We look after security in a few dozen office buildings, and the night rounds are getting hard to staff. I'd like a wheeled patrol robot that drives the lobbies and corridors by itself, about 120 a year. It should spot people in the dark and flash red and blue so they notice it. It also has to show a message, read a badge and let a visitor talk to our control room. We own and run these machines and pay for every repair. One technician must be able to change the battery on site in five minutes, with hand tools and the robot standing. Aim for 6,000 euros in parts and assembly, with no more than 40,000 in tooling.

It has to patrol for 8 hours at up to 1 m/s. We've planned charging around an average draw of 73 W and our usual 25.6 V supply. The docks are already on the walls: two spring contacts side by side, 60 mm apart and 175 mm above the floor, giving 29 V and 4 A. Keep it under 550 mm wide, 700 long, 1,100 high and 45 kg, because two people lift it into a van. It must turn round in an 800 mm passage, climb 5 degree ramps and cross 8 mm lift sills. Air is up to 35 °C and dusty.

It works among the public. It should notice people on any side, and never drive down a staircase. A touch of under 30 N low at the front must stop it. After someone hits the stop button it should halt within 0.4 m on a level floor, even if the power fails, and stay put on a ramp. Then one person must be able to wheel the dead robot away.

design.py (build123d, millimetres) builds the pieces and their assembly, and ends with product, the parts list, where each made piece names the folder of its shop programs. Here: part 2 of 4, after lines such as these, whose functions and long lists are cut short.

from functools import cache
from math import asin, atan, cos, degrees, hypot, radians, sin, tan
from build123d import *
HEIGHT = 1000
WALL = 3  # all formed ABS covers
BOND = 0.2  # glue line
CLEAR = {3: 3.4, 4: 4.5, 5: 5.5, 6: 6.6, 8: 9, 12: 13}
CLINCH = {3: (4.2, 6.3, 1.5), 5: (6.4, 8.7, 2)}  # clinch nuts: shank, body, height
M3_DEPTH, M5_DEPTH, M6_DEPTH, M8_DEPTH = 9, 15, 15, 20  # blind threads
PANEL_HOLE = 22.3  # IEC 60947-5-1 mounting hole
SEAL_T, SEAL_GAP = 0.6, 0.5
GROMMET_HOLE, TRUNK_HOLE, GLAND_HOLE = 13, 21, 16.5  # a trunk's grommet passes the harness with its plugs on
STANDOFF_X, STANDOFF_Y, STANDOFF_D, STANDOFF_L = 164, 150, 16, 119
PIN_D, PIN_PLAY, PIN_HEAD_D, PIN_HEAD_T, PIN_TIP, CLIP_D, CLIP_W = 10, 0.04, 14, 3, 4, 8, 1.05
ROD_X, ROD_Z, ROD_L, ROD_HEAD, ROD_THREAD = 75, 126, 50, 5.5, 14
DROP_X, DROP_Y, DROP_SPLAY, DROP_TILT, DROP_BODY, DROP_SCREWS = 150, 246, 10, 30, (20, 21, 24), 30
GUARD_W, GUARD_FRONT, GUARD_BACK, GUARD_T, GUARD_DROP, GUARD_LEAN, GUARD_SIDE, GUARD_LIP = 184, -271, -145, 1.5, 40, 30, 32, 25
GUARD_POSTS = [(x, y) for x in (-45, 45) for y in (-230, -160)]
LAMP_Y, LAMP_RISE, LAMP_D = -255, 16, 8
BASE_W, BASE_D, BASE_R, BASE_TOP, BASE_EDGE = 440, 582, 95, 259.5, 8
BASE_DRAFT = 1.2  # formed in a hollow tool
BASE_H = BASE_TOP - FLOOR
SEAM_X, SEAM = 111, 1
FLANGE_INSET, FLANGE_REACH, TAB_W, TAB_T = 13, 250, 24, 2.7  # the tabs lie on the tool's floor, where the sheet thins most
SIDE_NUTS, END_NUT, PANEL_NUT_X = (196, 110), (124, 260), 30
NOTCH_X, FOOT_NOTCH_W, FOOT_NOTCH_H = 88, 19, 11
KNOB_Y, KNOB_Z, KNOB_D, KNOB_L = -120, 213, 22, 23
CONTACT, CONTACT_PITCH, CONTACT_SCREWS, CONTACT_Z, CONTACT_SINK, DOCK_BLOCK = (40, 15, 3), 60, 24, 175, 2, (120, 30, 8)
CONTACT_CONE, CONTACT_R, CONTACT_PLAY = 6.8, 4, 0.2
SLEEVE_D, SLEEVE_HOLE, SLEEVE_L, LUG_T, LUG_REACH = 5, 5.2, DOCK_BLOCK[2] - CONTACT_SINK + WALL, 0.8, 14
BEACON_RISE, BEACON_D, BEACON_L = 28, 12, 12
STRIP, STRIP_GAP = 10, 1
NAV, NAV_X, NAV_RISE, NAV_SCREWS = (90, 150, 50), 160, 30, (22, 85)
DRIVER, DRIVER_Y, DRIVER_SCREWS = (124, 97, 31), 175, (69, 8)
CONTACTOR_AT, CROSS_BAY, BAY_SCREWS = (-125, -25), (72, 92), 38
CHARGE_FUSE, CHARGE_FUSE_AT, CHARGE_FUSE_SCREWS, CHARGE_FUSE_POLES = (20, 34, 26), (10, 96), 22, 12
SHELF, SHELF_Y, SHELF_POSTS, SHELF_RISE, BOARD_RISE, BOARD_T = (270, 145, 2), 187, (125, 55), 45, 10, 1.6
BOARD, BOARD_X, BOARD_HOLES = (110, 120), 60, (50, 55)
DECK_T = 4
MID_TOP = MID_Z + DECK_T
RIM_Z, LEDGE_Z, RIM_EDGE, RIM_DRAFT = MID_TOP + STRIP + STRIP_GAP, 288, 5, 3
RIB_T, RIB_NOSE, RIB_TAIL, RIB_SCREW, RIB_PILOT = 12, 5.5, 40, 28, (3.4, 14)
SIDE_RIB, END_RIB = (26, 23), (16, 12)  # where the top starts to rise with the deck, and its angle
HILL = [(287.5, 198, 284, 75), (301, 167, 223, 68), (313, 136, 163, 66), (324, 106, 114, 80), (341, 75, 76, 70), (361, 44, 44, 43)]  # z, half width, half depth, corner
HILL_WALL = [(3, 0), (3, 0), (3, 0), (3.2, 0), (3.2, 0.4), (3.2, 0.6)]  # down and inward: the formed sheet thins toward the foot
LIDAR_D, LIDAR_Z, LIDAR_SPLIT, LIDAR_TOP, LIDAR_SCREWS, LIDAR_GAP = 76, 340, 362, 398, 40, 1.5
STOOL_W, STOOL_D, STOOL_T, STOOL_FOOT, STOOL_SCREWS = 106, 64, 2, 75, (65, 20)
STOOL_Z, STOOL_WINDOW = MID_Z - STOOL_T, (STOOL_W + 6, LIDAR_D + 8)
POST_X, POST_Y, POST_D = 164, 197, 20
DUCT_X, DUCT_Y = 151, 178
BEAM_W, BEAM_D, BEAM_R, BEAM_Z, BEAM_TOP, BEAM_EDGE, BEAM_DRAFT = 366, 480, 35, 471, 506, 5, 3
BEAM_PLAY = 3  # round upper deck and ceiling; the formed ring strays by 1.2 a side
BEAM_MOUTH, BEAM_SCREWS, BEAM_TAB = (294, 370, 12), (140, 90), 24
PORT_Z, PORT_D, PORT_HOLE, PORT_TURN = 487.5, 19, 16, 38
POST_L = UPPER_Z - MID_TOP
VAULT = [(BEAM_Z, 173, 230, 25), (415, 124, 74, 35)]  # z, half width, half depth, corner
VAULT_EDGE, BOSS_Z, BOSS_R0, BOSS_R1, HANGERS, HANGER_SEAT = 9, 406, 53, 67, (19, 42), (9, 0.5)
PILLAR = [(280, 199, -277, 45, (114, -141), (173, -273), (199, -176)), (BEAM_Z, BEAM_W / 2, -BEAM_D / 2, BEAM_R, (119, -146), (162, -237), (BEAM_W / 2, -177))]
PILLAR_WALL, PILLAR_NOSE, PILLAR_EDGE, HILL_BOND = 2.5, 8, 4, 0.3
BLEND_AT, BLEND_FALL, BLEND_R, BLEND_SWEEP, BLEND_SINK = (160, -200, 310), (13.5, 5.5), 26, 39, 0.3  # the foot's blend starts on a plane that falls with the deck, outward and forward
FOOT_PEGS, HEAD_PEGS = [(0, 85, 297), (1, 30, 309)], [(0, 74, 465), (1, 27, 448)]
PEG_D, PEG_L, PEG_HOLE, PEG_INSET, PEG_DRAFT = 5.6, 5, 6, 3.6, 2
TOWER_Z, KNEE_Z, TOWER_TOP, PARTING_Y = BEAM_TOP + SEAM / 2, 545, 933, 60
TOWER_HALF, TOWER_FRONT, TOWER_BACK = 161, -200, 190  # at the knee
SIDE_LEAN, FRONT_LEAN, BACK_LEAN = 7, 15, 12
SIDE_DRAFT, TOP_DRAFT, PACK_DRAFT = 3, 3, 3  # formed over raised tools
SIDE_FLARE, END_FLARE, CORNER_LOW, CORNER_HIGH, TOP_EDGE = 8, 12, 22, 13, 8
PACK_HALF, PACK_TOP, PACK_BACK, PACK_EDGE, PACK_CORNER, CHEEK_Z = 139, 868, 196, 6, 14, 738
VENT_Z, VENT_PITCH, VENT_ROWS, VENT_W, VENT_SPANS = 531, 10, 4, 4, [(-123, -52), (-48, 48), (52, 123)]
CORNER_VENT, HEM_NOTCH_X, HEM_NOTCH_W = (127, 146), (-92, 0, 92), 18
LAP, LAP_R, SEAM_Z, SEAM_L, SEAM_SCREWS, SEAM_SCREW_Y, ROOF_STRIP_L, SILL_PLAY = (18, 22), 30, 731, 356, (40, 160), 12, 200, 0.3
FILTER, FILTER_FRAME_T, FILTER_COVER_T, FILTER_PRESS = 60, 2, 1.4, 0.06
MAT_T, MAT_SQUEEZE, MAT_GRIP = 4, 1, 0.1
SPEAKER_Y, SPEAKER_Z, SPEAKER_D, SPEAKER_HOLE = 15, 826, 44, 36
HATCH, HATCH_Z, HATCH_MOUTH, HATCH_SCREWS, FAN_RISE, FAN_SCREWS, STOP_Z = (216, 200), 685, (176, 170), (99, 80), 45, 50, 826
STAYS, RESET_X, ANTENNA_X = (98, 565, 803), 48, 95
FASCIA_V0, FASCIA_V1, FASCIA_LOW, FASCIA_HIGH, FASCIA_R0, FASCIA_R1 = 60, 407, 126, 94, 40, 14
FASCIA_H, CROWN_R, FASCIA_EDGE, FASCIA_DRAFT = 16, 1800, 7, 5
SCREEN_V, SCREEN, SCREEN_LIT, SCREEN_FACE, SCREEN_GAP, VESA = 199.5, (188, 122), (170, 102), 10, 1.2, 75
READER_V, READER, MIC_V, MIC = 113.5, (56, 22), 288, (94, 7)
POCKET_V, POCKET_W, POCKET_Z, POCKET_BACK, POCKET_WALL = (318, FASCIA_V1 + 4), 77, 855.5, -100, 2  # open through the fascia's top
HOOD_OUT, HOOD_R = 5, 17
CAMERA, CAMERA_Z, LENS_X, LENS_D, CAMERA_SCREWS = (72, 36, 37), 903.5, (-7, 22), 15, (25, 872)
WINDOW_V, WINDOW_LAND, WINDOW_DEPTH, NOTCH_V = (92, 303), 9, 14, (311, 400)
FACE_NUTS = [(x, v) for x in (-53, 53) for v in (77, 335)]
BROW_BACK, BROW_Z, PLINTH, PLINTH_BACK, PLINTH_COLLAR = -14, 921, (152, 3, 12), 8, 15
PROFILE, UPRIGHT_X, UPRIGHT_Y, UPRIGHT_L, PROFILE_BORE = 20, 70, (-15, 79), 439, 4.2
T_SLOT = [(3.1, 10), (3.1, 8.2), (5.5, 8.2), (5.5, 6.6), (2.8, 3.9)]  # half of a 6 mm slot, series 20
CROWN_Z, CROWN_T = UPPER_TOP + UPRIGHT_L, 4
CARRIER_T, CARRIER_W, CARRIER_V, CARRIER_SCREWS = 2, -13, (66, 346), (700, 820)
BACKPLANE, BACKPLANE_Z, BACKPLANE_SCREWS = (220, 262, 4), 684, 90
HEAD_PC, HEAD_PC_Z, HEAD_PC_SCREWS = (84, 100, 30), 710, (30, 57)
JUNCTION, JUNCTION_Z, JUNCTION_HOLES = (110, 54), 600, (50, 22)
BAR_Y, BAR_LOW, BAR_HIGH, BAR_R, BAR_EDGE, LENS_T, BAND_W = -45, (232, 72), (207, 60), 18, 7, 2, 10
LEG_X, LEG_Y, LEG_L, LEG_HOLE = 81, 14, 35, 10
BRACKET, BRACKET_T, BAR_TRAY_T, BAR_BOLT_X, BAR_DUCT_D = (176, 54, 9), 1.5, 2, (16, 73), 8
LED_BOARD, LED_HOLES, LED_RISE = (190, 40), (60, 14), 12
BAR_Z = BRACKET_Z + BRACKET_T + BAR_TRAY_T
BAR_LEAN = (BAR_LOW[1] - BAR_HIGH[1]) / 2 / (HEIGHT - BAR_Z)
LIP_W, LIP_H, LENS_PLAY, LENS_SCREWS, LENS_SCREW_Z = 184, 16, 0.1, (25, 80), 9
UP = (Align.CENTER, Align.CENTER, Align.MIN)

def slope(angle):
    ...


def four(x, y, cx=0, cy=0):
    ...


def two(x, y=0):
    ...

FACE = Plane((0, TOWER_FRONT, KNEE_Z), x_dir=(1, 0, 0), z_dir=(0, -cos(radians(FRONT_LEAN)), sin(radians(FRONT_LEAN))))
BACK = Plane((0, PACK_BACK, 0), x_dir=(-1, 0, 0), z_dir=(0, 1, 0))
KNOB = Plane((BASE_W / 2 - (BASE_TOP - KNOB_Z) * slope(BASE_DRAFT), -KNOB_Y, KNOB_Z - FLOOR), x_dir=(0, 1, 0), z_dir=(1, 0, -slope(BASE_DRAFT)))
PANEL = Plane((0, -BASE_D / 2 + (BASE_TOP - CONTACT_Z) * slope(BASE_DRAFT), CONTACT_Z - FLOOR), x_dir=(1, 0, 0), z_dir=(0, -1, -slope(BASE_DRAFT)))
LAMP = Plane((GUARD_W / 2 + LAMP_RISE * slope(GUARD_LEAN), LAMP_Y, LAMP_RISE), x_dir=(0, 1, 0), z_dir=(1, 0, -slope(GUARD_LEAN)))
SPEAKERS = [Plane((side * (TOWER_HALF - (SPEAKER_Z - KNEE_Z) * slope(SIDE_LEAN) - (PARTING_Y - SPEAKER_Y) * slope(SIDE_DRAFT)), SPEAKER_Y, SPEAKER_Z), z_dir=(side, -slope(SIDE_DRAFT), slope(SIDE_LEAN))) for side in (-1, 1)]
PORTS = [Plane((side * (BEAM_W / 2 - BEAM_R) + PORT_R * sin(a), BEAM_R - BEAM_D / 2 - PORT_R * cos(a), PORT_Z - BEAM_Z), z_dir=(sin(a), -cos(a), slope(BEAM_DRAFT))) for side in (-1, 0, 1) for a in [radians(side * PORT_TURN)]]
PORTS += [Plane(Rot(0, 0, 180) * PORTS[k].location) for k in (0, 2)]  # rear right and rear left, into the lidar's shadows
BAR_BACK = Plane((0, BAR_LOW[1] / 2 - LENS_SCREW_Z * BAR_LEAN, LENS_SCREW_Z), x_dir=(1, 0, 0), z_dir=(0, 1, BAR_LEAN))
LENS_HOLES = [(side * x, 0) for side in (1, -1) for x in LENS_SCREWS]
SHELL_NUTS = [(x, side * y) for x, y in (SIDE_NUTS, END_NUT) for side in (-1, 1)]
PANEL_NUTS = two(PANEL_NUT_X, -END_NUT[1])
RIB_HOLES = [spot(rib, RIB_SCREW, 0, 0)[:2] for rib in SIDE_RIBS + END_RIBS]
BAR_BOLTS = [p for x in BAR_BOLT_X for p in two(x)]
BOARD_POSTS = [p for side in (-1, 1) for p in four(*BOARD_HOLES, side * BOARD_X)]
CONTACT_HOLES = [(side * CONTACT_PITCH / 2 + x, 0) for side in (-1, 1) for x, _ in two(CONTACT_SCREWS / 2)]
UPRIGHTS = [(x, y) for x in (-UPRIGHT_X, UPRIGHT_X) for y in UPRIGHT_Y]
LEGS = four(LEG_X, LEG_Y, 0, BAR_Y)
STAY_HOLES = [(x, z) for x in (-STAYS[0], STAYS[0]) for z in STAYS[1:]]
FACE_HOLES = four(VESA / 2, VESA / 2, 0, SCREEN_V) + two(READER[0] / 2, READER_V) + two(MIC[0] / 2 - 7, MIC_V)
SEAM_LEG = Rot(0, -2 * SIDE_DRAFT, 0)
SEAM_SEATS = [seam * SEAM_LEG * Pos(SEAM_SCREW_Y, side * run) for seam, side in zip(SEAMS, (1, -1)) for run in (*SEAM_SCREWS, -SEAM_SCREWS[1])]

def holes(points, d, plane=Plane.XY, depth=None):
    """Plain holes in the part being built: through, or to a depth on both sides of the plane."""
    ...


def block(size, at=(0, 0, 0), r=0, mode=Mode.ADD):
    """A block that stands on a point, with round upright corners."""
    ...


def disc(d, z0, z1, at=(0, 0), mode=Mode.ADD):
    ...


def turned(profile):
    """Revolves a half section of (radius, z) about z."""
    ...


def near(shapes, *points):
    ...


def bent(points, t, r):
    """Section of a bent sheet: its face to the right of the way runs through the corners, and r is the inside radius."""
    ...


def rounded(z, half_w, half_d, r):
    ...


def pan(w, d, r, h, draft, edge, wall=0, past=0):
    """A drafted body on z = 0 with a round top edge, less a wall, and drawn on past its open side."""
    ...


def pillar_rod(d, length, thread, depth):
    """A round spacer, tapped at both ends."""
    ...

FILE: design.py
def make_nose_guard():
    x, lean, inside = GUARD_W / 2, slope(GUARD_LEAN), GUARD_FRONT + 2 * GUARD_T
    sides = bent([(-x - GUARD_SIDE * lean, GUARD_SIDE), (-x, 0), (x, 0), (x + GUARD_SIDE * lean, GUARD_SIDE)], GUARD_T, GUARD_T)
    lip = bent([(GUARD_FRONT, GUARD_LIP), (GUARD_FRONT, 0), (inside + 5, 0)], GUARD_T, GUARD_T)
    with BuildPart() as p:
        extrude(Plane.XZ.offset(-GUARD_BACK) * sides, GUARD_BACK - inside - 1, dir=(0, -1, 0))
        extrude(Plane.YZ * lip, x - 3, both=True)
        with BuildSketch(Plane.XZ.offset(-GUARD_FRONT)):
            Polygon((-x - 2, 8), (3 - x, 8), (3 - x, 3), (x - 3, 3), (x - 3, 8), (x + 2, 8), (x + GUARD_LIP * lean - 2, GUARD_LIP), (2 - x - GUARD_LIP * lean, GUARD_LIP), align=None)
        extrude(amount=-GUARD_T)
        holes(GUARD_POSTS, CLEAR[4])
        holes(PANEL_NUTS, 8.5)
        holes([(0, 0)], LAMP_D + 0.2, LAMP, 4)
    return p.part


def make_drop_sensor():
    """Hangs under z = 0 and looks along y, tilted down."""
    w, d, h = DROP_BODY
    eye = Plane((0, d / 2 - h / 3 * slope(DROP_TILT), -2 * h / 3), x_dir=(1, 0, 0), z_dir=(0, 1, -slope(DROP_TILT)))
    with BuildPart() as p:
        block(DROP_BODY, (0, 0, -h))
        split(bisect_by=eye, keep=Keep.BOTTOM)
        block((DROP_SCREWS + 10, 14, 2), (0, 0, -2), 3)
        holes([(0, 0)], 10, eye, 1)
        holes(two(DROP_SCREWS / 2), CLEAR[3])
    return p.part


# ---------------------------------------------------------------- white base


@cache
def tub(wall=0, past=0):
    """The whole white base, standing on its floor."""
    return mirror(pan(BASE_W, BASE_D, BASE_R, BASE_H, BASE_DRAFT, BASE_EDGE, wall, past), Plane.XY.offset(BASE_H / 2))


def flange_mouth():
    """What is routed out of the base's floor: a narrow flange stays, with a tab at each screw."""
    with BuildSketch() as plan:
        RectangleRounded(BASE_W - 2 * FLANGE_INSET, BASE_D - 2 * FLANGE_INSET, BASE_R - FLANGE_INSET)
        with Locations(*[(SIDE_NUTS[0] + 15, y) for y, _ in two(SIDE_NUTS[1])]):
            RectangleRounded(50, TAB_W, 5, mode=Mode.SUBTRACT)
        with Locations(*[(END_NUT[0] - 4, y) for y, _ in two(FLANGE_REACH + 25)]):
            RectangleRounded(TAB_W + 8, 50, 5, mode=Mode.SUBTRACT)
        fillet([v for v in plan.vertices() if v.X > 0 and (abs(abs(abs(v.Y) - SIDE_NUTS[1]) - TAB_W / 2) < 0.1 and v.X > SIDE_NUTS[0] or abs(v.Y) > FLANGE_REACH + 20 and v.X < SEAM_X + 30)], 4)
    return plan.sketch


def side_shell(knob):
    outer, inner, mouth = tub(), tub(WALL, 2), flange_mouth()
    with BuildPart() as p:
        add(outer)
        add(inner, mode=Mode.SUBTRACT)
        extrude(mouth, WALL + 0.5, mode=Mode.SUBTRACT)
        block((BASE_W - 2 * FLANGE_INSET, BASE_D - 2 * FLANGE_INSET, WALL), (0, 0, TAB_T), BASE_R - FLANGE_INSET, Mode.SUBTRACT)
        split(bisect_by=Plane.YZ.offset(SEAM_X + SEAM / 2))
        holes(SHELL_NUTS, CLEAR[4], depth=WALL + 1)
        if knob:
            holes([(0, 0)], PANEL_HOLE, KNOB, 2 * WALL)
    return p.part


def make_right_shell():
    return side_shell(False)


def make_left_shell():
    return side_shell(True)


def end_panel():
    section = bent([(-BASE_D / 2, BASE_H), (BASE_H * slope(BASE_DRAFT) - BASE_D / 2, 0), (-FLANGE_REACH, 0)], WALL, BASE_EDGE - WALL)
    with BuildPart() as p:
        extrude(Plane.YZ * section, SEAM_X - SEAM / 2, both=True)
        holes(PANEL_NUTS, CLEAR[4])
    return p.part


def make_front_panel():
    blank = end_panel()
    with BuildPart() as p:
        add(blank)
        for x, y in two(NOTCH_X, -BASE_D / 2):
            block((FOOT_NOTCH_W, 28, FOOT_NOTCH_H), (x, y, 0), mode=Mode.SUBTRACT)
    return p.part


def make_rear_panel():
    blank = end_panel()
    with BuildPart() as p:
        add(blank)
        holes(CONTACT_HOLES, SLEEVE_HOLE, PANEL, 2 * WALL)
        holes([(0, BEACON_RISE)], BEACON_D, PANEL, 2 * WALL)
        with BuildSketch(PANEL), Locations((0, 52)), GridLocations(60, 9, 3, 3):
            SlotOverall(50, 4)
        extrude(amount=-WALL, mode=Mode.SUBTRACT)
    return p.part


def make_dock_block():
    with BuildPart() as p:
        block(DOCK_BLOCK, r=8)
        for x, y in two(CONTACT_PITCH / 2):
            block((CONTACT[0] + 2 * CONTACT_PLAY, CONTACT[1] + 2 * CONTACT_PLAY, CONTACT_SINK), (x, y, DOCK_BLOCK[2] - CONTACT_SINK), CONTACT_R + CONTACT_PLAY, Mode.SUBTRACT)
        holes(CONTACT_HOLES, SLEEVE_HOLE)
    return p.part


def make_dock_contact():
    with BuildPart() as p:
        block(CONTACT, r=CONTACT_R)
        with Locations(*[(x, y, CONTACT[2]) for x, y in two(CONTACT_SCREWS / 2)]):
            CounterSinkHole(CLEAR[3] / 2, CONTACT_CONE / 2, counter_sink_angle=90)
    return p.part


def make_contact_lug():
    with BuildPart() as p:
        disc(7, 0, LUG_T)
        block((4, LUG_REACH, LUG_T), (0, LUG_REACH / 2, 0))
        with Locations((0, LUG_REACH - 3, 2)):
            Cylinder(2, 6, rotation=(90, 0, 0))
        holes([(0, 0)], 3.2)
    return p.part


def make_light_strip():
    with BuildPart() as p:
        block((BASE_W, BASE_D, STRIP), r=BASE_R)
        block((BASE_W - 2 * STRIP, BASE_D - 2 * STRIP, STRIP), r=BASE_R - STRIP, mode=Mode.SUBTRACT)
        split(bisect_by=Plane.YZ.offset(0.2))
    return p.part


def make_panel_switch():
    """Body of a 22 mm control: bezel outside, threaded barrel and contacts behind."""
    with BuildPart() as p:
        disc(22, -42, SEAL_GAP)
        disc(26, SEAL_GAP, 1.5)
        holes([(0, 0)], 10.1, depth=16)
    return p.part


def make_main_knob():
    with BuildPart() as p:
        disc(KNOB_D, 1.6, KNOB_L)
        fillet(p.edges().sort_by(Axis.Z)[-1], 3)
        with PolarLocations(KNOB_D / 2 + 0.6, 12), Locations((0, 0, 7)):
            Cylinder(1.5, KNOB_L, align=UP, mode=Mode.SUBTRACT)
        disc(10, -15.9, 1.6)
    return p.part


def make_stop_head():
    with BuildPart() as p:
        disc(40, 12, 22)
        fillet(p.edges().sort_by(Axis.Z)[-1], 7)
        disc(20, 5.5, 12)
        disc(10, -10, 5.5)
    return p.part


def make_reset_head():
    with BuildPart() as p:
        disc(20, 5.5, 9)
        fillet(p.edges().sort_by(Axis.Z)[-1], 1.5)
        disc(10, -10, 5.5)
    return p.part


# ---------------------------------------------------------------- electronics


def make_shelf():
    with BuildPart() as p:
        block(SHELF, r=8)
        holes(four(*SHELF_POSTS), CLEAR[4])
        holes(BOARD_POSTS, 4.2)
        for x, y in two(BOARD_X):
            block((60, 50, SHELF[2]), (x, y, 0), 8, Mode.SUBTRACT)
    return p.part


def board(size, screws):
    with BuildPart() as p:
        block((*size, BOARD_T), r=3)
        holes(four(*screws), 3.2)
    return p.part


def make_power_board():
    return board(BOARD, BOARD_HOLES)


def make_control_board():
    return board(BOARD, BOARD_HOLES)


def make_junction_board():
    return board(JUNCTION, JUNCTION_HOLES)


def make_lamp_board():
    return board(LED_BOARD, LED_HOLES)


def case(size, screws, sockets=(), fins=0):
    """A bought unit on 2 mm mounting flanges, with cooling fins and sockets (x, y, z, size)."""
    with BuildPart() as p:
        block(size, r=3)
        reach = [max(2 * max(abs(s[k]) for s in screws) + 12, size[k] - 10) for k in (0, 1)]
        block((*reach, 2), r=3)
        if fins:
            with Locations((0, 0, size[2])), GridLocations((size[0] - 16) / (fins - 1), 0, fins, 1):
                Box(4, size[1], 10, mode=Mode.SUBTRACT)
        for *at, socket in sockets:
            with Locations(tuple(at)):
                Box(*socket)
        holes(screws, CLEAR[4])
    return p.part


def make_navigation_computer():
    return case(NAV, four(*NAV_SCREWS), [(x, NAV[1] / 2, 35, (14, 6, 10)) for x in (-30, -10, 10, 30)], 9)


def make_motor_driver():
    sockets = [(x * DRIVER[0] / 2, y, 22, (4, 18, 12)) for x, y in ((-1, -25), (1, -25), (-1, 25))]
    return case(DRIVER, four(*DRIVER_SCREWS), [*sockets, (DRIVER[0] / 2, 25, 20, (4, 10, 8)), (-40, DRIVER[1] / 2, 20, (14, 4, 8))], 12)


def make_contactor():
    return case((42, 60, 50), [(0, -BAY_SCREWS), (0, BAY_SCREWS)], [(0, y, 50, (12, 12, 8)) for y in (-18, 0, 18)] + [(7, 30, 20, (12, 4, 12))])


def make_fuse_holder():
    return case((60, 30, 28), two(BAY_SCREWS), [(x, 0, 28, (12, 12, 8)) for x in (-22, 22)] + [(0, 0, 28, (22, 10, 20))])


def make_charge_fuse():
    top = CHARGE_FUSE[2]
    return case(CHARGE_FUSE, [(0, y) for y, _ in two(CHARGE_FUSE_SCREWS)], [(0, y, top, (8, 8, 8)) for y, _ in two(CHARGE_FUSE_POLES)] + [(0, 0, top, (19, 5, 24))])


def make_safety_relay():
    return case((60, 30, 45), two(BAY_SCREWS), [(x, 0, 45, (14, 20, 8)) for x in (-18, 0, 18)])


def make_interface_computer():
    return case(HEAD_PC, four(*HEAD_PC_SCREWS), [(side * HEAD_PC[0] / 2, -35, 15, (4, 14, 10)) for side in (-1, 1)] + [(0, HEAD_PC[1] / 2, 17, (48, 4, 22))], 9)


# ---------------------------------------------------------------- waist


def make_middle_deck():
    with BuildPart() as p:
        block((BASE_W - 8, BASE_D - 8, DECK_T), r=BASE_R - 4)
        for y in (-175, 175):
            block((200, 150, DECK_T), (0, y, 0), 25, Mode.SUBTRACT)
        for x, y in two(140):
            block((70, 130, DECK_T), (x, y, 0), 25, Mode.SUBTRACT)
        block((*STOOL_WINDOW, DECK_T), r=4, mode=Mode.SUBTRACT)
        holes(four(STANDOFF_X, STANDOFF_Y), CLEAR[6])
        holes(four(POST_X, POST_Y), CLEAR[8])
        holes(two(DUCT_X, DUCT_Y), TRUNK_HOLE)
        holes(RIB_HOLES, CLEAR[4])
        holes(four(*STOOL_SCREWS), 4)
    return p.part


def deck_rib(knee, rise):
    """Screwed to the middle deck behind the light strip and bonded under the deck; its nose reaches over the strip to the rim."""
    top, clear, (d, depth) = LEDGE_Z - WALL - BOND - MID_TOP, STRIP + STRIP_GAP, RIB_PILOT
    with BuildPart() as p:
        with BuildSketch(Plane.XZ) as side:
            Polygon((clear, 0), (RIB_TAIL, 0), (RIB_TAIL, top + (RIB_TAIL - knee) * slope(rise)), (knee, top), (RIB_NOSE, top), (RIB_NOSE, clear), (clear, clear), align=None)
            fillet(near(side.vertices(), (clear, clear)), STRIP_GAP)
        extrude(amount=RIB_T / 2, both=True)
        holes([(RIB_SCREW, 0)], d, depth=depth)
        with Locations((RIB_SCREW, 0, depth)):
            Cone(d / 2, 0, 0.3 * d, align=UP, mode=Mode.SUBTRACT)
    return p.part


def make_side_rib():
    return deck_rib(*SIDE_RIB)


def make_end_rib():
    return deck_rib(*END_RIB)


def make_post():
    return pillar_rod(POST_D, POST_L, 8, M8_DEPTH)


def make_lidar_stool():
    """Hangs under the middle deck, and comes out with the lidar through the empty battery bay and the chassis."""
    x, top = STOOL_W / 2 - STOOL_T, LIDAR_Z - STOOL_Z - STOOL_T
    section = bent([(-STOOL_FOOT, 0), (-x, 0), (-x, top), (x, top), (x, 0), (STOOL_FOOT, 0)], STOOL_T, STOOL_T)
    with BuildPart() as p:
        extrude(Plane.XZ * section, STOOL_D / 2, both=True)
        holes(four(*STOOL_SCREWS), CLEAR[4])
        holes(four(LIDAR_SCREWS / 2, LIDAR_SCREWS / 2), CLEAR[3])
        holes([(0, 0)], 20)
    return p.part


def make_lidar_base():
    with BuildPart() as p:
        disc(LIDAR_D, 0, LIDAR_SPLIT - LIDAR_Z)
        disc(20, 0, LIDAR_SPLIT - LIDAR_Z + 10)
        block((12, 8, 5), (0, 0, -5))
        holes(four(LIDAR_SCREWS / 2, LIDAR_SCREWS / 2), 3, depth=8)
    return p.part


def make_lidar_head():
    height = LIDAR_TOP - LIDAR_SPLIT
    with BuildPart() as p:
        disc(LIDAR_D, 0.2, height)
        chamfer(p.edges().sort_by(Axis.Z)[-1], 2)
        holes([(0, 0)], 20.1, depth=10.2)
        holes(two(12, height / 2), 14, Plane.XZ.offset(-LIDAR_D / 2), 5)
    return p.part


@cache
def hill(drop=0, hollow=False):
    walls = HILL_WALL if hollow else [(0, 0)] * len(HILL)
    return Solid.make_loft([rounded(z - drop - down, *(size - inward for size in plan)).outer_wire() for (z, *plan), (down, inward) in zip(HILL, walls)])


@cache
def deck_body(wall=0, past=0):
    rim, rise = pan(BASE_W, BASE_D, BASE_R, LEDGE_Z - RIM_Z, RIM_DRAFT, RIM_EDGE, wall, past), hill(RIM_Z, wall > 0)
    return rim + rise


def ducts():
    """A slot under each pillar, for its post and a trunk with its plugs."""
    post, duct = Vector(POST_X, POST_Y), Vector(DUCT_X, DUCT_Y)
    with BuildSketch() as plan:
        SlotCenterPoint((post + duct) / 2, duct, TRUNK_HOLE)
        mirror(about=Plane.YZ)
        mirror(about=Plane.XZ)
    return plan.sketch


def peg_place(face, run, z):
    """Where a peg of the front right pillar passes the surface of deck or ceiling."""
    low, high = PILLAR
    rise = (z - low[0]) / (high[0] - low[0])
    inner, outer = (Vector(low[k]) * (1 - rise) + Vector(high[k]) * rise for k in (4, 5 + face))
    way = (outer - inner).normalized()
    return inner + way * run + Vector(-way.Y, way.X) * (-PEG_INSET if face else PEG_INSET) + Vector(0, 0, z)


def peg_holes(pegs):
    return [(*at, place.Z) for peg in pegs for place in [peg_place(*peg)] for at in four(place.X, place.Y)]


def make_deck():
    outer, inner, keyholes = deck_body(), deck_body(WALL, 2), ducts()
    with BuildPart() as p:
        add(outer)
        add(inner, mode=Mode.SUBTRACT)
        holes([(0, 0)], LIDAR_D + 2 * LIDAR_GAP)
        extrude(keyholes, 100, mode=Mode.SUBTRACT)
        holes([at[:2] for at in peg_holes(FOOT_PEGS)], PEG_HOLE)
    return p.part


@cache
def vault(wall=0):
    """The ceiling's hollow, down from the beam's lower edge; a wall moves each crease along its bisector."""
    (top, *rim), (low, *floor) = VAULT
    shift = [wall * tan(atan((top - low) / (a - b)) / 2) for a, b in zip(rim[:2], floor[:2])]
    rows = [rounded(z - BEAM_Z + wall, w - shift[0], d - shift[1], r - shift[1]) for z, w, d, r in VAULT]
    cone = wall * tan(atan((low - BOSS_Z) / (BOSS_R1 - BOSS_R0)) / 2)
    with BuildPart() as body:
        loft(rows, ruled=True)
        fillet(body.edges().group_by(Axis.Z)[0], VAULT_EDGE - wall)
        with Locations((0, 0, BOSS_Z - BEAM_Z + wall)):
            Cone(BOSS_R0 - cone, BOSS_R1 - cone, low - BOSS_Z, align=UP)
    return body.part


def beam_lining():
    """The outline of what lies inside the beam's band."""
    return rounded(0, *(size - WALL - BEAM_PLAY for size in (BEAM_W / 2, BEAM_D / 2, BEAM_R)))


def make_ceiling():
    outer, inner, flange, keyholes = vault(), vault(WALL), beam_lining(), ducts()
    with BuildPart() as p:
        extrude(flange, WALL)
        add(outer)
        add(inner, mode=Mode.SUBTRACT)
        extrude(keyholes, 100, both=True, mode=Mode.SUBTRACT)
        holes([at[:2] for at in peg_holes(HEAD_PEGS)], PEG_HOLE)
        holes(four(*HANGERS), CLEAR[4])
        holes(four(*HANGERS), HANGER_SEAT[0], Plane.XY.offset(BOSS_Z - BEAM_Z), HANGER_SEAT[1])
    return p.part


def pillar_section(row, wall):
    z, x, y, r, inner, front, side = row
    inner, front, side = map(Vector, (inner, front, side))
    with BuildSketch() as plan:
        with Locations((x - 150, y + 150)):
            RectangleRounded(300, 300, r)
        Polygon(inner, inner + (front - inner) * 2, (2 * x, 2 * y), inner + (side - inner) * 2, align=None, mode=Mode.INTERSECT)
        fillet(near(plan.vertices(), front, side), PILLAR_EDGE)
        fillet(near(plan.vertices(), inner), PILLAR_NOSE)
        if wall:
            offset(amount=-wall)
    return plan.sketch.face().moved(Pos(0, 0, z - RIM_Z))


@cache
def pillar_body(wall=0):
    return Solid.make_loft([pillar_section(row, wall).outer_wire() for row in PILLAR], ruled=True)


@cache
def pillar_skin():
    """The pillar's outside, with its foot swept out into the deck."""
    body, stations = pillar_body(), [k / 120 for k in range(120)]
    top = Plane(Vector(BLEND_AT) - Vector(0, 0, RIM_Z), z_dir=(slope(BLEND_FALL[0]), -slope(BLEND_FALL[1]), 1))
    rows = []
    for a in [radians(BLEND_SWEEP * k / 3) for k in range(4)]:
        line, grow = section(body, top.offset(-BLEND_R * sin(a))).face().outer_wire(), BLEND_R * (1 - cos(a)) - BLEND_SINK
        rows.append(Wire([Edge.make_spline([line @ u + (line % u).cross(top.z_dir) * grow for u in stations], periodic=True, parameters=[*stations, 1])]))
    return body + Solid.make_loft(rows)


@cache
def pillar_ends():
    """What the pillar is fitted between: the deck below and the ceiling above, a glue line away, with room for the pegs."""
    below = hill(RIM_Z - HILL_BOND) + Solid.make_box(600, 700, 60, Plane((-300, -350, LEDGE_Z - RIM_Z + BOND - 60)))
    above = vault() + Solid.make_box(600, 700, 30, Plane((-300, -350, 0)))
    taper = PEG_L * slope(PEG_DRAFT)
    pegs = [[Solid.make_cone(PEG_D / 2 + taper, PEG_D / 2 - taper, 2 * PEG_L, Plane(peg_place(*peg) - Vector(0, 0, RIM_Z + way * PEG_L), z_dir=(0, 0, way))) for peg in end] for end, way in ((FOOT_PEGS, -1), (HEAD_PEGS, 1))]
    return below - pegs[0], above.moved(Pos(0, 0, BEAM_Z - RIM_Z - BOND)) - pegs[1]


@cache
def make_right_pillar():
    outer, inner, ends = pillar_skin(), pillar_body(PILLAR_WALL), pillar_ends()
    with BuildPart() as p:
        add(outer)
        add(inner, mode=Mode.SUBTRACT)
        for end in ends:
            add(end, mode=Mode.SUBTRACT)
    return p.part


def make_left_pillar():
    right = make_right_pillar()
    with BuildPart() as p:
        mirror(right, Plane.YZ)
    return p.part


def make_upper_deck():
    outline = beam_lining()
    with BuildPart() as p:
        extrude(outline, DECK_T)
        for y, depth in ((-135, 130), (165, 80)):
            block((210, depth, DECK_T), (0, y, 0), 25, Mode.SUBTRACT)
        for x, y in two(128):
            block((50, 130, DECK_T), (x, y, 0), 20, Mode.SUBTRACT)
        holes(four(POST_X, POST_Y), CLEAR[8])
        holes(two(DUCT_X, DUCT_Y), TRUNK_HOLE)
        holes(UPRIGHTS, CLEAR[5])
        holes(four(*HANGERS), CLEAR[4])
        holes(four(*BEAM_SCREWS), 4)
    return p.part


def beam_body(wall=0, past=0):
    return pan(BEAM_W, BEAM_D, BEAM_R, BEAM_TOP - BEAM_Z, BEAM_DRAFT, BEAM_EDGE, wall, past)


def beam_mouth():
    with BuildSketch() as plan:
        RectangleRounded(*BEAM_MOUTH)
        with Locations(*four(BEAM_SCREWS[0] + 10, BEAM_SCREWS[1])):
            RectangleRounded(40, BEAM_TAB, 5, mode=Mode.SUBTRACT)
        fillet([v for v in plan.vertices() if abs(abs(v.X) - BEAM_MOUTH[0] / 2) < 0.1 and abs(v.Y) < BEAM_SCREWS[1] + BEAM_TAB], 4)
    return plan.sketch


def make_beam():
    outer, inner, mouth = beam_body(), beam_body(WALL, 2), beam_mouth()
    with BuildPart() as p:
        add(outer)
        add(inner, mode=Mode.SUBTRACT)
        extrude(mouth, BEAM_TOP - BEAM_Z, mode=Mode.SUBTRACT)
        holes(four(*BEAM_SCREWS), CLEAR[4])
        for port in PORTS:
            holes([(0, 0)], PORT_HOLE, port, 2 * WALL)
    return p.part

def barrel(d, length, head_d, head_t, recess=0):
    """A round unit that goes into a panel's hole up to its bezel."""
    with BuildPart() as p:
        disc(head_d, 0, head_t)
        fillet(p.edges().sort_by(Axis.Z)[-1], head_t / 2)
        disc(d, -length, 0)
        if recess:
            holes([(0, 0, head_t)], recess, depth=0.5)
    return p.part


# ---------------------------------------------------------------- tower


def tower_section(z, side, wall):
    """Level outline of the front (side -1) or rear (+1) half, drawn on 10 past the parting."""
    flare = max(KNEE_Z - z, 0) / (KNEE_Z - TOWER_Z)
    lean, knee = (FRONT_LEAN, -TOWER_FRONT) if side < 0 else (BACK_LEAN, TOWER_BACK)
    half, end = (start - (z - KNEE_Z) * slope(angle) + grow * flare**2 - wall * hypot(1, slope(angle) + 2 * grow * flare / (KNEE_Z - TOWER_Z))
                 for start, angle, grow in ((TOWER_HALF, SIDE_LEAN, SIDE_FLARE), (knee, lean, END_FLARE)))
    tip, root = half - (end - side * PARTING_Y) * slope(SIDE_DRAFT), half + 10 * slope(SIDE_DRAFT)
    r = CORNER_LOW + (CORNER_HIGH - CORNER_LOW) * max(z - KNEE_Z, 0) / (TOWER_TOP - KNEE_Z) - wall
    corners = [(root, PARTING_Y - 10 * side, z), (tip, side * end, z), (-tip, side * end, z), (-root, PARTING_Y - 10 * side, z)]
    face = Face(Wire.make_polygon(corners))
    return face.fillet_2d(r, near(face.vertices(), *corners[1:3])).outer_wire()


@cache
def tower_half(side, wall=0):
    foot = Solid.make_loft([tower_section(KNEE_Z - 13 * k, side, wall) for k in range(6)])
    low, high = (tower_section(z, side, wall) for z in (KNEE_Z, TOWER_TOP + 5))
    walls = [Face(Wire.make_polygon([a @ 0, a @ 1, b @ 1, b @ 0])) if a.geom_type == GeomType.LINE else Face.make_surface_from_curves(a, b) for a, b in zip(low.edges(), high.edges())]
    shaft = Solid(Shell([Face(low), Face(high), *walls]))
    roof = Plane((0, PARTING_Y, TOWER_TOP - wall), z_dir=(0, side * slope(TOP_DRAFT), 1))
    with BuildPart() as body:
        add(shaft)
        split(bisect_by=roof, keep=Keep.BOTTOM)
        fillet([e for e in body.faces().sort_by(Axis.Z)[-1].edges() if side * (e.center().Y - PARTING_Y) > -5], TOP_EDGE - wall)
        add(foot)
    return body.part


@cache
def pack_body(wall=0):
    """The upright housing on the tower's back."""
    grow = 10 * slope(PACK_DRAFT) - wall
    with BuildPart() as body:
        with BuildSketch(Plane.XZ.offset(10 - PARTING_Y)), Locations((0, PACK_TOP - 250)):
            RectangleRounded(2 * (PACK_HALF + grow), 2 * (250 + grow), PACK_CORNER + grow)
        extrude(amount=PARTING_Y - 10 - PACK_BACK + wall, taper=PACK_DRAFT)
        fillet(body.edges().group_by(Axis.Y)[-1], PACK_EDGE - wall)
        split(bisect_by=Plane.XY.offset(TOWER_Z - 10))
    return body.part


@cache
def rear_body(wall=0):
    return tower_half(1, wall) + pack_body(wall)


def fascia_half_width(v):
    return FASCIA_LOW + (FASCIA_HIGH - FASCIA_LOW) * (v - FASCIA_V0) / (FASCIA_V1 - FASCIA_V0)


def face_windows():
    """What is routed out of the front shell behind the fascia."""
    with BuildSketch() as plan:
        edge = [(fascia_half_width(v) - WINDOW_LAND, v) for v in WINDOW_V]
        Polygon(*edge, *[(-x, v) for x, v in edge[::-1]], align=None)
        fillet(plan.vertices(), 20)
        with Locations((0, sum(NOTCH_V) / 2)):
            RectangleRounded(POCKET_W + 9, NOTCH_V[1] - NOTCH_V[0], 4)
    return plan.sketch


def vent_row(row):
    """The slots of one row; the outer two run round the corners, and end along the sides' lean."""
    start, end = CORNER_VENT[0], CORNER_VENT[1] - row * VENT_PITCH * slope(SIDE_LEAN)
    return [(-end, -start), *VENT_SPANS, (start, end)]


def vents():
    """Four rows of slots, and three shallow notches in the shell's lower edge."""
    with BuildSketch() as plan:
        for row in range(VENT_ROWS):
            for a, b in vent_row(row):
                with Locations(((a + b) / 2, VENT_Z + VENT_PITCH * row)):
                    SlotOverall(b - a, VENT_W)
        with Locations(*[(x, TOWER_Z) for x in HEM_NOTCH_X]):
            SlotOverall(HEM_NOTCH_W, VENT_W)
    return plan.sketch


def make_front_shell():
    outer, inner, windows, slots = tower_half(-1), tower_half(-1, WALL), face_windows(), vents()
    with BuildPart() as p:
        add(outer)
        add(inner, mode=Mode.SUBTRACT)
        split(bisect_by=Plane.XY.offset(TOWER_Z))
        split(bisect_by=Plane.XZ.offset(SEAM / 4 - PARTING_Y))
        for slot in slots.faces():
            extrude(Plane.XZ.offset(170) * slot, 60, dir=(0, -1, 0), mode=Mode.SUBTRACT)
        extrude(FACE * windows, WINDOW_DEPTH, both=True, mode=Mode.SUBTRACT)
        roof = Plane.XY.offset(TOWER_TOP)
        holes(LEGS, LEG_HOLE, roof, 10)
        holes([(0, BAR_Y)], BAR_DUCT_D, roof, 10)
        for seat in SPEAKERS:
            holes([(0, 0)], SPEAKER_HOLE, seat, 2 * WALL)
    return p.part


def hatch_mouth():
    with BuildSketch() as plan, Locations((0, HATCH_Z)):
        RectangleRounded(*HATCH_MOUTH, 10)
    return plan.sketch


def make_rear_shell():
    outer, inner, mouth = rear_body(), rear_body(WALL), hatch_mouth()
    with BuildPart() as p:
        add(outer)
        add(inner, mode=Mode.SUBTRACT)
        split(bisect_by=Plane.XY.offset(TOWER_Z))
        split(bisect_by=Plane.XZ.offset(-SEAM / 4 - PARTING_Y), keep=Keep.BOTTOM)
        extrude(BACK * mouth, -2 * WALL, mode=Mode.SUBTRACT)
        holes(STAY_HOLES + four(*HATCH_SCREWS, 0, HATCH_Z), CLEAR[4], BACK, 2 * WALL)
        holes([(0, STOP_Z), (RESET_X, STOP_Z)], PANEL_HOLE, BACK, 2 * WALL)
        for seat in SEAM_SEATS:
            holes([(0, 0)], CLEAR[4], Plane(seat), 2 * WALL)
    return p.part


def lap_strip(length, draft):
    """Lies behind the tower's seam: glued to the front shell at z = 0, with the rear shell on its bent leg."""
    front, rear = LAP
    section = bent([(-front, 0), (0, 0), (rear * cos(radians(2 * draft)), rear * sin(radians(2 * draft)))], WALL, LAP_R)
    with BuildPart() as p:
        extrude(Plane.XZ * section, length / 2, both=True)
    return p.part


def make_seam_strip():
    blank = lap_strip(SEAM_L, SIDE_DRAFT)
    with BuildPart() as p:
        add(blank)
        holes([(SEAM_SCREW_Y, side * run) for side in (-1, 1) for run in SEAM_SCREWS], CLEAR[4], Plane(SEAM_LEG))
    return p.part


def make_roof_strip():
    return lap_strip(ROOF_STRIP_L, TOP_DRAFT)


def make_tower_sill():
    """Lies on the beam, just inside the feet of both shells."""
    z, parting = BEAM_TOP + BOND + WALL, Plane.XZ.offset(-PARTING_Y)
    halves = [Face(tower_section(z, side, WALL + SILL_PLAY)).moved(Pos(0, 0, -z)).split(parting, keep) for side, keep in ((-1, Keep.TOP), (1, Keep.BOTTOM))]
    with BuildPart() as p:
        with BuildSketch():
            add(halves)
            RectangleRounded(*BEAM_MOUTH, mode=Mode.SUBTRACT)
        extrude(amount=WALL)
    return p.part


def make_cheek():
    """Closes the front of the rear housing beside the tower."""
    edge = [(TOWER_HALF + 0.4 - (z - KNEE_Z) * slope(SIDE_LEAN), z - PACK_TOP) for z in (PACK_TOP, CHEEK_Z)]
    with BuildPart() as p:
        with BuildSketch() as plan:
            Polygon(*edge, (PACK_HALF, CHEEK_Z - PACK_TOP), (PACK_HALF, 0), align=None)
            fillet(near(plan.vertices(), (PACK_HALF, 0)), PACK_CORNER)
        extrude(amount=WALL / 2, both=True)
    return p.part


def make_hatch():
    with BuildPart() as p:
        block((*HATCH, WALL), r=12)
        holes(four(*HATCH_SCREWS) + four(FAN_SCREWS / 2, FAN_SCREWS / 2, 0, FAN_RISE), CLEAR[4])
        with BuildSketch():
            for k in range(-3, 4):
                with Locations((0, FAN_RISE + 7.5 * k)):
                    SlotOverall((56, 54, 48, 32)[abs(k)], 4)
        extrude(amount=WALL, mode=Mode.SUBTRACT)
    return p.part


def make_fan():
    with BuildPart() as p:
        block((60, 60, 15), r=4)
        holes([(0, 0)], 57)
        disc(26, 0, 15)
        with PolarLocations(20, 7), Locations(Location((0, 0, 7.5), (35, 0, 0))):
            Box(18, 13, 1)
        holes(four(FAN_SCREWS / 2, FAN_SCREWS / 2), 4.3)
    return p.part


def make_fan_guard():
    with BuildPart() as p:
        with BuildSketch():
            RectangleRounded(60, 60, 4)
            for r in (28, 21, 14):
                Circle(r, mode=Mode.SUBTRACT)
                Circle(r - 5)
            for angle in (-45, 45):
                Rectangle(60, 2, rotation=angle)
        extrude(amount=1)
        holes(four(FAN_SCREWS / 2, FAN_SCREWS / 2), CLEAR[4])
    return p.part


def make_filter_frame():
    with BuildPart() as p:
        block((FILTER, FILTER, FILTER_FRAME_T), r=4)
        with BuildSketch():
            Circle(FILTER / 2 - 2)
            for angle in (0, 90):
                Rectangle(FILTER, 2, rotation=angle, mode=Mode.SUBTRACT)
        extrude(amount=FILTER_FRAME_T, mode=Mode.SUBTRACT)
        holes(four(FAN_SCREWS / 2, FAN_SCREWS / 2), CLEAR[4])
    return p.part


def make_filter_mat():
    with BuildPart() as p:
        block((FILTER + 2 * MAT_GRIP, FILTER + 2 * MAT_GRIP, MAT_T), r=4 + MAT_GRIP)
    return p.part


def make_filter_cover():
    depth = FILTER_FRAME_T + MAT_T - MAT_SQUEEZE
    with BuildPart() as p:
        block((FILTER + 2 * FILTER_COVER_T, FILTER + 2 * FILTER_COVER_T, depth + FILTER_COVER_T), r=4 + FILTER_COVER_T)
        block((FILTER - FILTER_PRESS, FILTER - FILTER_PRESS, depth), r=4 - FILTER_PRESS / 2, mode=Mode.SUBTRACT)
        with BuildSketch(), GridLocations(0, 7.5, 1, 7):
            SlotOverall(FILTER - 6, 5)
        extrude(amount=depth + FILTER_COVER_T, mode=Mode.SUBTRACT)
    return p.part


@cache
def fascia_body(wall=0, past=0):
    with BuildSketch(Plane.XY.offset(-past)) as plan:
        Polygon((-FASCIA_LOW, FASCIA_V0), (FASCIA_LOW, FASCIA_V0), (FASCIA_HIGH, FASCIA_V1), (-FASCIA_HIGH, FASCIA_V1), align=None)
        fillet(plan.vertices().group_by(Axis.Y)[0], FASCIA_R0)
        fillet(plan.vertices().group_by(Axis.Y)[-1], FASCIA_R1)
        if wall or past:
            offset(amount=past * slope(FASCIA_DRAFT) - wall)
    with BuildPart() as body:
        extrude(plan.sketch, FASCIA_H + past + 2, taper=FASCIA_DRAFT)
        with Locations((0, FASCIA_V1 / 2, FASCIA_H - CROWN_R)):
            Cylinder(CROWN_R - wall, 2 * FASCIA_V1, rotation=(90, 0, 0), mode=Mode.INTERSECT)
        fillet(body.faces().sort_by(Axis.Z)[-1].edges(), FASCIA_EDGE - wall)
    return body.part


def fascia_windows():
    with BuildSketch() as plan:
        with Locations((0, SCREEN_V)):
            RectangleRounded(SCREEN[0] + 2 * SCREEN_GAP, SCREEN[1] + 2 * SCREEN_GAP, 3)
        with Locations((0, sum(POCKET_V) / 2)):
            RectangleRounded(POCKET_W, POCKET_V[1] - POCKET_V[0], 3)
        for v, size in ((READER_V, READER), (MIC_V, MIC)):
            with Locations((0, v)):
                SlotOverall(*size)
    return plan.sketch


def make_fascia():
    outer, inner, windows = fascia_body(), fascia_body(WALL, 2), fascia_windows()
    with BuildPart() as p:
        add(outer)
        add(inner, mode=Mode.SUBTRACT)
        extrude(windows, 2 * FASCIA_H, mode=Mode.SUBTRACT)
        split(bisect_by=Plane.XY.offset(BOND))
    return p.part


def make_camera_pocket():
    """Open to the top; over the camera a rounded hood runs back to the brow."""
    crest = FACE.from_local_coords((0, FASCIA_V1, BOND))
    low, high, w = POCKET_Z, crest.Z, POCKET_WALL
    eave, heel = (POCKET_BACK - HOOD_OUT, CAMERA_Z + CAMERA[2] / 2 + 0.3), POCKET_BACK + w
    behind = fascia_body(WALL + BOND, 60).moved(FACE.location)
    with BuildPart() as p:
        block((POCKET_W + 2 * w, 50 + w, high - low + 2 * w), (0, POCKET_BACK + (w - 50) / 2, low - w))
        add(behind, mode=Mode.INTERSECT)
        block((POCKET_W, 60, high - low), (0, POCKET_BACK - 30, low), mode=Mode.SUBTRACT)
        block((POCKET_W, 60, 30), (0, POCKET_BACK, eave[1]), mode=Mode.SUBTRACT)
        with BuildSketch(Plane.YZ):
            with BuildLine():
                Polyline(eave, (heel, eave[1]), (heel, high - (crest.Y - heel) / slope(FRONT_LEAN)), (crest.Y, high))
                RadiusArc(eave, (crest.Y, high), HOOD_R)
            make_face()
        extrude(amount=(POCKET_W - SEAM) / 2, both=True)
        block((POCKET_W + w, w, 2 * w), (0, POCKET_BACK + w / 2, eave[1]))
        block((CAMERA[0] + 0.6, 10, CAMERA[2] + 0.6), (0, POCKET_BACK, CAMERA_Z - CAMERA[2] / 2 - 0.3), mode=Mode.SUBTRACT)
        back = Plane.XZ.offset(-POCKET_BACK - w)
        with BuildSketch(back), Locations(*two(*CAMERA_SCREWS)):
            Circle(4)
        extrude(amount=-9)
        holes(two(*CAMERA_SCREWS), 2.3, back.offset(-9), 9)
    return p.part


def make_camera():
    with BuildPart() as p:
        block(CAMERA, (0, CAMERA[1] / 2, -CAMERA[2] / 2))
        block((2 * CAMERA_SCREWS[0] + 12, 2, 20), (0, POCKET_WALL + 10, CAMERA_SCREWS[1] - CAMERA_Z - 6))
        holes([(x, 2) for x in LENS_X], LENS_D, Plane.XZ, 2)
        holes(two(CAMERA_SCREWS[0], CAMERA_SCREWS[1] - CAMERA_Z), 3.2, Plane.XZ)
    return p.part


def make_camera_lens():
    with BuildPart() as p:
        disc(LENS_D - 0.1, 0, 2.5)
        fillet(p.edges().sort_by(Axis.Z)[-1], 1)
    return p.part


def make_brow():
    """Carries the fascia's black over the tower's top; its plinth closes the gap under the light bar and hides the lead."""
    roof, top = tower_half(-1).moved(Pos(0, 0, BOND)), FACE.from_local_coords((0, FASCIA_V1, 0)).Z
    with BuildPart() as p:
        with BuildSketch(Plane.XZ.offset(-BROW_BACK)), Locations((0, top - 30)):
            RectangleRounded(2 * FASCIA_HIGH + 2, 60, FASCIA_R1)
        extrude(amount=100)
        fillet(p.edges().group_by(Axis.Y)[-1], 5)
        split(bisect_by=FACE.offset(-BOND), keep=Keep.BOTTOM)
        split(bisect_by=Plane.XY.offset(BROW_Z))
        block((2 * FASCIA_HIGH - 16, 72, top - 1.6 - BROW_Z), (0, BROW_BACK - 42, BROW_Z), 5, Mode.SUBTRACT)
        block((POCKET_W + 9, 40, top - 1.6 - BROW_Z), (0, POCKET_BACK, BROW_Z), mode=Mode.SUBTRACT)
        add(roof, mode=Mode.SUBTRACT)
        block(PLINTH, (0, BAR_Y + PLINTH_BACK, top), 1)
        disc(PLINTH_COLLAR, top, top + PLINTH[2], (0, BAR_Y))
        holes(LEGS, LEG_HOLE, Plane.XY.offset(top))
        holes([(0, BAR_Y)], BAR_DUCT_D, Plane.XY.offset(top))
    return p.part


def make_screen():
    with BuildPart() as p:
        block((*SCREEN, SCREEN_FACE - CARRIER_W), r=2)
        block((SCREEN_LIT[0] - 0.6, SCREEN_LIT[1] - 0.6, SCREEN_FACE - CARRIER_W + 2), r=1)
        block((16, 10, 6), (0, 0, -6))
        holes(four(VESA / 2, VESA / 2), 4, depth=8)  # VESA 75
    return p.part


def make_screen_bezel():
    with BuildPart() as p:
        block((*SCREEN, WALL), r=2)
        block((*SCREEN_LIT, WALL), r=1, mode=Mode.SUBTRACT)
    return p.part


def make_card_reader():
    with BuildPart() as p:
        block((READER[0] + 14, READER[1] + 4, 11 - CARRIER_W), r=3)
        with BuildSketch():
            SlotOverall(READER[0] - 1.6, READER[1] - 1.6)
        extrude(amount=FASCIA_H - 1.2 - CARRIER_W)
        holes(two(READER[0] / 2), 4, depth=8)
    return p.part


def make_microphone():
    with BuildPart() as p:
        block((MIC[0] + 8, MIC[1] + 9, 11 - CARRIER_W), r=2)
        holes([(x, 0, 11 - CARRIER_W) for x in (-36, -12, 12, 36)], 2, depth=2)
        holes(two(MIC[0] / 2 - 7), 4, depth=8)
    return p.part


def profile_outline():
    side = [(PROFILE / 2, PROFILE / 2 - 0.8), (PROFILE / 2 - 0.8, PROFILE / 2), *T_SLOT, *[(-x, y) for x, y in T_SLOT[::-1]]]
    return [p for turn in (lambda x, y: (x, y), lambda x, y: (-y, x), lambda x, y: (-x, -y), lambda x, y: (y, -x)) for p in [turn(*q) for q in side]]


def make_upright():
    with BuildPart() as p:
        with BuildSketch():
            Polygon(*profile_outline(), align=None)
            Circle(PROFILE_BORE / 2, mode=Mode.SUBTRACT)
        extrude(amount=UPRIGHT_L)
        holes([(0, 0, 0), (0, 0, UPRIGHT_L)], 5, depth=M5_DEPTH)
    return p.part


def make_crown_plate():
    front, back = BAR_Y - LEG_Y - 3, UPRIGHT_Y[1] + PROFILE / 2
    with BuildPart() as p:
        block((2 * LEG_X + 18, back - front, CROWN_T), (0, (front + back) / 2, 0), 6)
        for x, y in two(LEG_X, BAR_Y - LEG_Y):
            disc(18, 0, CROWN_T, (x, y))
        block((100, 100, CROWN_T), (0, 25, 0), 15, Mode.SUBTRACT)
        holes(UPRIGHTS, CLEAR[5])
        holes(LEGS, 4)
        holes([(0, BAR_Y)], GROMMET_HOLE)
    return p.part


def carrier_fixings():
    """Where the carrier's cheeks meet the front uprights, as (v, w) on the leaning front."""
    return [(q.Y, q.Z) for z in CARRIER_SCREWS for q in [FACE.to_local_coords(Vector(0, UPRIGHT_Y[0], z))]]


def make_face_carrier():
    x, (v0, v1), ((va, wa), (vb, wb)) = UPRIGHT_X + PROFILE / 2, CARRIER_V, carrier_fixings()
    web = CARRIER_W - CARRIER_T
    section = bent([(-x, wa - 15), (-x, web), (x, web), (x, wa - 15)], CARRIER_T, CARRIER_T)
    with BuildPart() as p:
        extrude(Plane.XZ.offset(-v0) * section, v1 - v0, dir=(0, 1, 0))
        with BuildSketch(Plane.YZ) as cheek:
            Polygon((v0, 0), (v0, web - 20), (va - 14, wa - 13), (vb + 14, wb - 7), (v1, web - 20), (v1, 0), align=None)
            fillet(cheek.vertices().filter_by(lambda v: v.Y < web), 8)
        extrude(amount=100, both=True, mode=Mode.INTERSECT)
        holes(carrier_fixings(), CLEAR[4], Plane.YZ)
        holes(FACE_HOLES + FACE_NUTS, CLEAR[4])
        block((POCKET_W + 11, 80, 10), (0, NOTCH_V[0] + 38, web - 5), 4, Mode.SUBTRACT)
        block((50, 50, 10), (0, SCREEN_V, web - 5), 8, Mode.SUBTRACT)
        holes([(0, READER_V), (0, MIC_V)], 14)
    return p.part


def make_backplane():
    with BuildPart() as p:
        block(BACKPLANE, r=8)
        holes(four(UPRIGHT_X, BACKPLANE_SCREWS), CLEAR[4])
        holes([(x, z - BACKPLANE_Z) for x, z in STAY_HOLES + four(*HEAD_PC_SCREWS, 0, HEAD_PC_Z)], 4)
        holes(four(*JUNCTION_HOLES, 0, JUNCTION_Z - BACKPLANE_Z), 4.2)
        block((60, 70, BACKPLANE[2]), (0, HEAD_PC_Z - BACKPLANE_Z, 0), 10, Mode.SUBTRACT)
    return p.part


# ---------------------------------------------------------------- light bar


def make_bar_bracket():
    y, drop = BRACKET[1] / 2 - BRACKET_T, BRACKET_T - BRACKET[2]
    section = bent([(-y, drop), (-y, 0), (y, 0), (y, drop)], BRACKET_T, BRACKET_T)
    with BuildPart() as p:
        extrude(Plane.YZ * section, LEG_X - 5, both=True)
        block((BRACKET[0], 2 * LEG_Y + 14, BRACKET_T), r=3)
        holes(four(LEG_X, LEG_Y), CLEAR[4])
        holes(BAR_BOLTS, CLEAR[6])
        holes([(0, 0)], GROMMET_HOLE)
    return p.part


def make_bar_tray():
    foot = BAR_LOW[1] / 2 + BAR_TRAY_T * BAR_LEAN - (LENS_T + LENS_PLAY) * hypot(1, BAR_LEAN)
    lip = bent([(foot - 10, 0), (foot, 0), (foot - LIP_H * BAR_LEAN, LIP_H)], BAR_TRAY_T, BAR_TRAY_T)
    with BuildPart() as p:
        block((*BAR_LOW, BAR_TRAY_T), r=BAR_R)
        block((LIP_W + 2 * BAR_TRAY_T, 20, BAR_TRAY_T), (0, foot + 3, 0), mode=Mode.SUBTRACT)
        extrude(Plane.YZ * lip, LIP_W / 2, both=True)
        holes(LENS_HOLES, CLINCH[3][0], Plane(Pos(0, 0, BAR_TRAY_T) * BAR_BACK.location), 3 * LENS_T)
        holes(four(LEG_X, LEG_Y), CLEAR[4])
        holes(BAR_BOLTS, CLEAR[6])
        holes(four(*LED_HOLES), 4.2)
        holes([(0, 0)], GROMMET_HOLE)
    return p.part


@cache
def bar_body(wall=0, past=0):
    height = HEIGHT - BAR_Z
    leans = [(a - b) / 2 / height for a, b in zip(BAR_LOW, BAR_HIGH)]
    rows = [rounded(z, *[size / 2 - z * lean - wall * hypot(1, lean) for size, lean in zip(BAR_LOW, leans)], BAR_R - wall) for z in (-past, height - wall)]
    with BuildPart() as body:
        loft(rows, ruled=True)
        fillet(body.edges().group_by(Axis.Z)[-1], BAR_EDGE - wall)
    return body.part


def bar_slice(x0, x1, foot=0):
    outer, inner = bar_body(), bar_body(LENS_T, 2)
    with BuildPart() as p:
        add(outer)
        add(inner, mode=Mode.SUBTRACT)
        block((x1 - x0, 100, 60), ((x0 + x1) / 2, 0, foot), mode=Mode.INTERSECT)
        holes(LENS_HOLES, CLEAR[3], BAR_BACK, 2 * LENS_T)
    return p.part


def make_red_lens():
    return bar_slice(BAND_W / 2 + LENS_PLAY, BAR_LOW[0], LENS_PLAY)


def make_blue_lens():
    return bar_slice(-BAR_LOW[0], -BAND_W / 2 - LENS_PLAY, LENS_PLAY)


def make_bar_band():
    return bar_slice(-BAND_W / 2, BAND_W / 2)


# ---------------------------------------------------------------- standard parts

CAP_HEAD = {3: (5.5, 3, 2.5), 4: (7, 4, 3), 5: (8.5, 5, 4), 6: (10, 6, 5), 8: (13, 8, 6)}  # across, high, key
BUTTON_HEAD = {3: (5.7, 1.65, 2), 4: (7.6, 2.2, 2.5), 5: (9.5, 2.75, 3), 6: (10.5, 3.3, 4)}
PAN_HEAD = {2.9: (5.5, 2.4, 2), 4.2: (8, 3.5, 3)}
NUT = {3: (5.5, 2.4), 4: (7, 3.2), 6: (10, 5.2), 8: (10, 2), 12: (18, 10.8), 16: (20, 3.5), 22: (27, 5)}  # across flats, high
LOCK_NUT = {3: 4, 12: 14.4}  # ISO 10511: overall height


def hexagon(flats, z0, z1, mode=Mode.ADD):
    with BuildSketch(Plane.XY.offset(z0)) as plan:
        RegularPolygon(flats / 2, 6, major_radius=False)
    extrude(plan.sketch, z1 - z0, mode=mode)


@cache
def screw(kind, d, length):
    r, tip = d / 2, [(0, -length), (0.39 * d, -length), (d / 2, 0.12 * d - length)]
    with BuildPart() as p:
        if kind == "ISO10642":
            across, high, key = 2.24 * d, 0, 2
            turned([*tip, (r, r - across / 2), (across / 2, 0), (0, 0)])
        elif kind == "TAPPING":
            across, high, key = PAN_HEAD[d]
            turned([(0, -length), (0.1 * d, -length), (r, 0.8 * d - length), (r, 0), (across / 2, 0), (across / 2, 0.58 * high), (0.33 * across, high), (0, high)])
        elif kind == "ISO4762":
            across, high, key = CAP_HEAD[d]
            turned([*tip, (r, 0), (across / 2, 0), (across / 2, 0.9 * high), (0.45 * across, high), (0, high)])
        else:
            across, high, key = BUTTON_HEAD[d]
            turned([*tip, (r, 0), (across / 2, 0), (across / 2, 0.15 * high), (0.45 * across, 0.4 * high), (0.33 * across, 0.8 * high), (0.24 * across, high), (0, high)])
        hexagon(key, high - 0.4 * d, high, Mode.SUBTRACT)
    return p.part


def nut(d):
    with BuildPart() as p:
        hexagon(NUT[d][0], 0, NUT[d][1])
        holes([(0, 0)], d)
    return p.part


def spacer(length, stud=6):
    """M4 hexagon spacer, tapped at the top, with a stud or a second thread below."""
    with BuildPart() as p:
        hexagon(NUT[4][0], 0, length)
        holes([(0, 0, length)], 4, depth=12)
        if stud:
            disc(4, -stud, 0)
        else:
            holes([(0, 0)], 4, depth=12)
    return p.part


def shoulder_screw(length):
    with BuildPart() as p:
        disc(13, 0, ROD_HEAD)
        hexagon(4, 2, ROD_HEAD, Mode.SUBTRACT)
        disc(7.97, -length, 0)
        disc(6, -length - 11, -length)
    return p.part


def clinch_nut(d):
    shank, body, height = CLINCH[d]
    with BuildPart() as p:
        disc(body, 0, height)
        disc(shank, -0.9, 0)
        holes([(0, 0)], d)
    return p.part


def lock_nut(d):
    flats, high = NUT[d]
    with BuildPart() as p:
        hexagon(flats, 0, high)
        turned([(0, high), (0.47 * flats, high), (0.4 * flats, LOCK_NUT[d]), (0, LOCK_NUT[d])])
        holes([(0, 0)], d)
    return p.part


def make_dome_nut():
    with BuildPart() as p:
        disc(9.5, 0, 12)
        fillet(p.edges().sort_by(Axis.Z)[-1], 4.5)
        hexagon(NUT[6][0], 0, 4.8)
        holes([(0, 0)], 6, depth=7.2)
    return p.part


def make_gland():
    with BuildPart() as p:
        turned([(0, -8), (8, -8), (8, 0), (7.6, 0), (7.6, 5.5), (10.65, 5.5), (10.65, 19), (10.05, 20.1), (7.6, 25), (0, 25)])
        hexagon(19, 0, 3.5)
        holes([(0, 0)], 10, depth=25)
    return p.part


def make_bond_nut():
    with BuildPart() as p:
        disc(15, 0, 1.2)
        disc(7, 0, 10)
        holes([(0, 0)], 4)
    return p.part


def make_slot_nut():
    """z = 0 is the profile's face; a sprung ball keeps it where it is put."""
    with BuildPart() as p:
        with BuildSketch(Plane.XZ):
            half = [(2.9, -0.4), (2.9, -1.8), (5, -1.8), (5, -3.4), (3, -5.4)]
            Polygon(*half, *[(-x, z) for x, z in half[::-1]], align=None)
        extrude(amount=7, both=True)
        with Locations((0, 4.7, -4.6)):
            Sphere(1.5)
        holes([(0, 0)], 4)
    return p.part


def make_clip():
    with BuildPart() as p:
        disc(16, 0, 1)
        holes([(0, 0)], CLIP_D)
        block((10, 6.6, 1), (5, 0, 0), mode=Mode.SUBTRACT)
    return p.part


def grommet(hole):
    r = hole / 2
    with BuildPart() as p:
        turned([(r - 1.5, -1.5), (r, -1.5), (r + 0.5, 0), (r, 0), (r, DECK_T), (r + 1.5, DECK_T), (r + 1.5, DECK_T + 1.5), (r - 1.5, DECK_T + 1.5)])
    return p.part
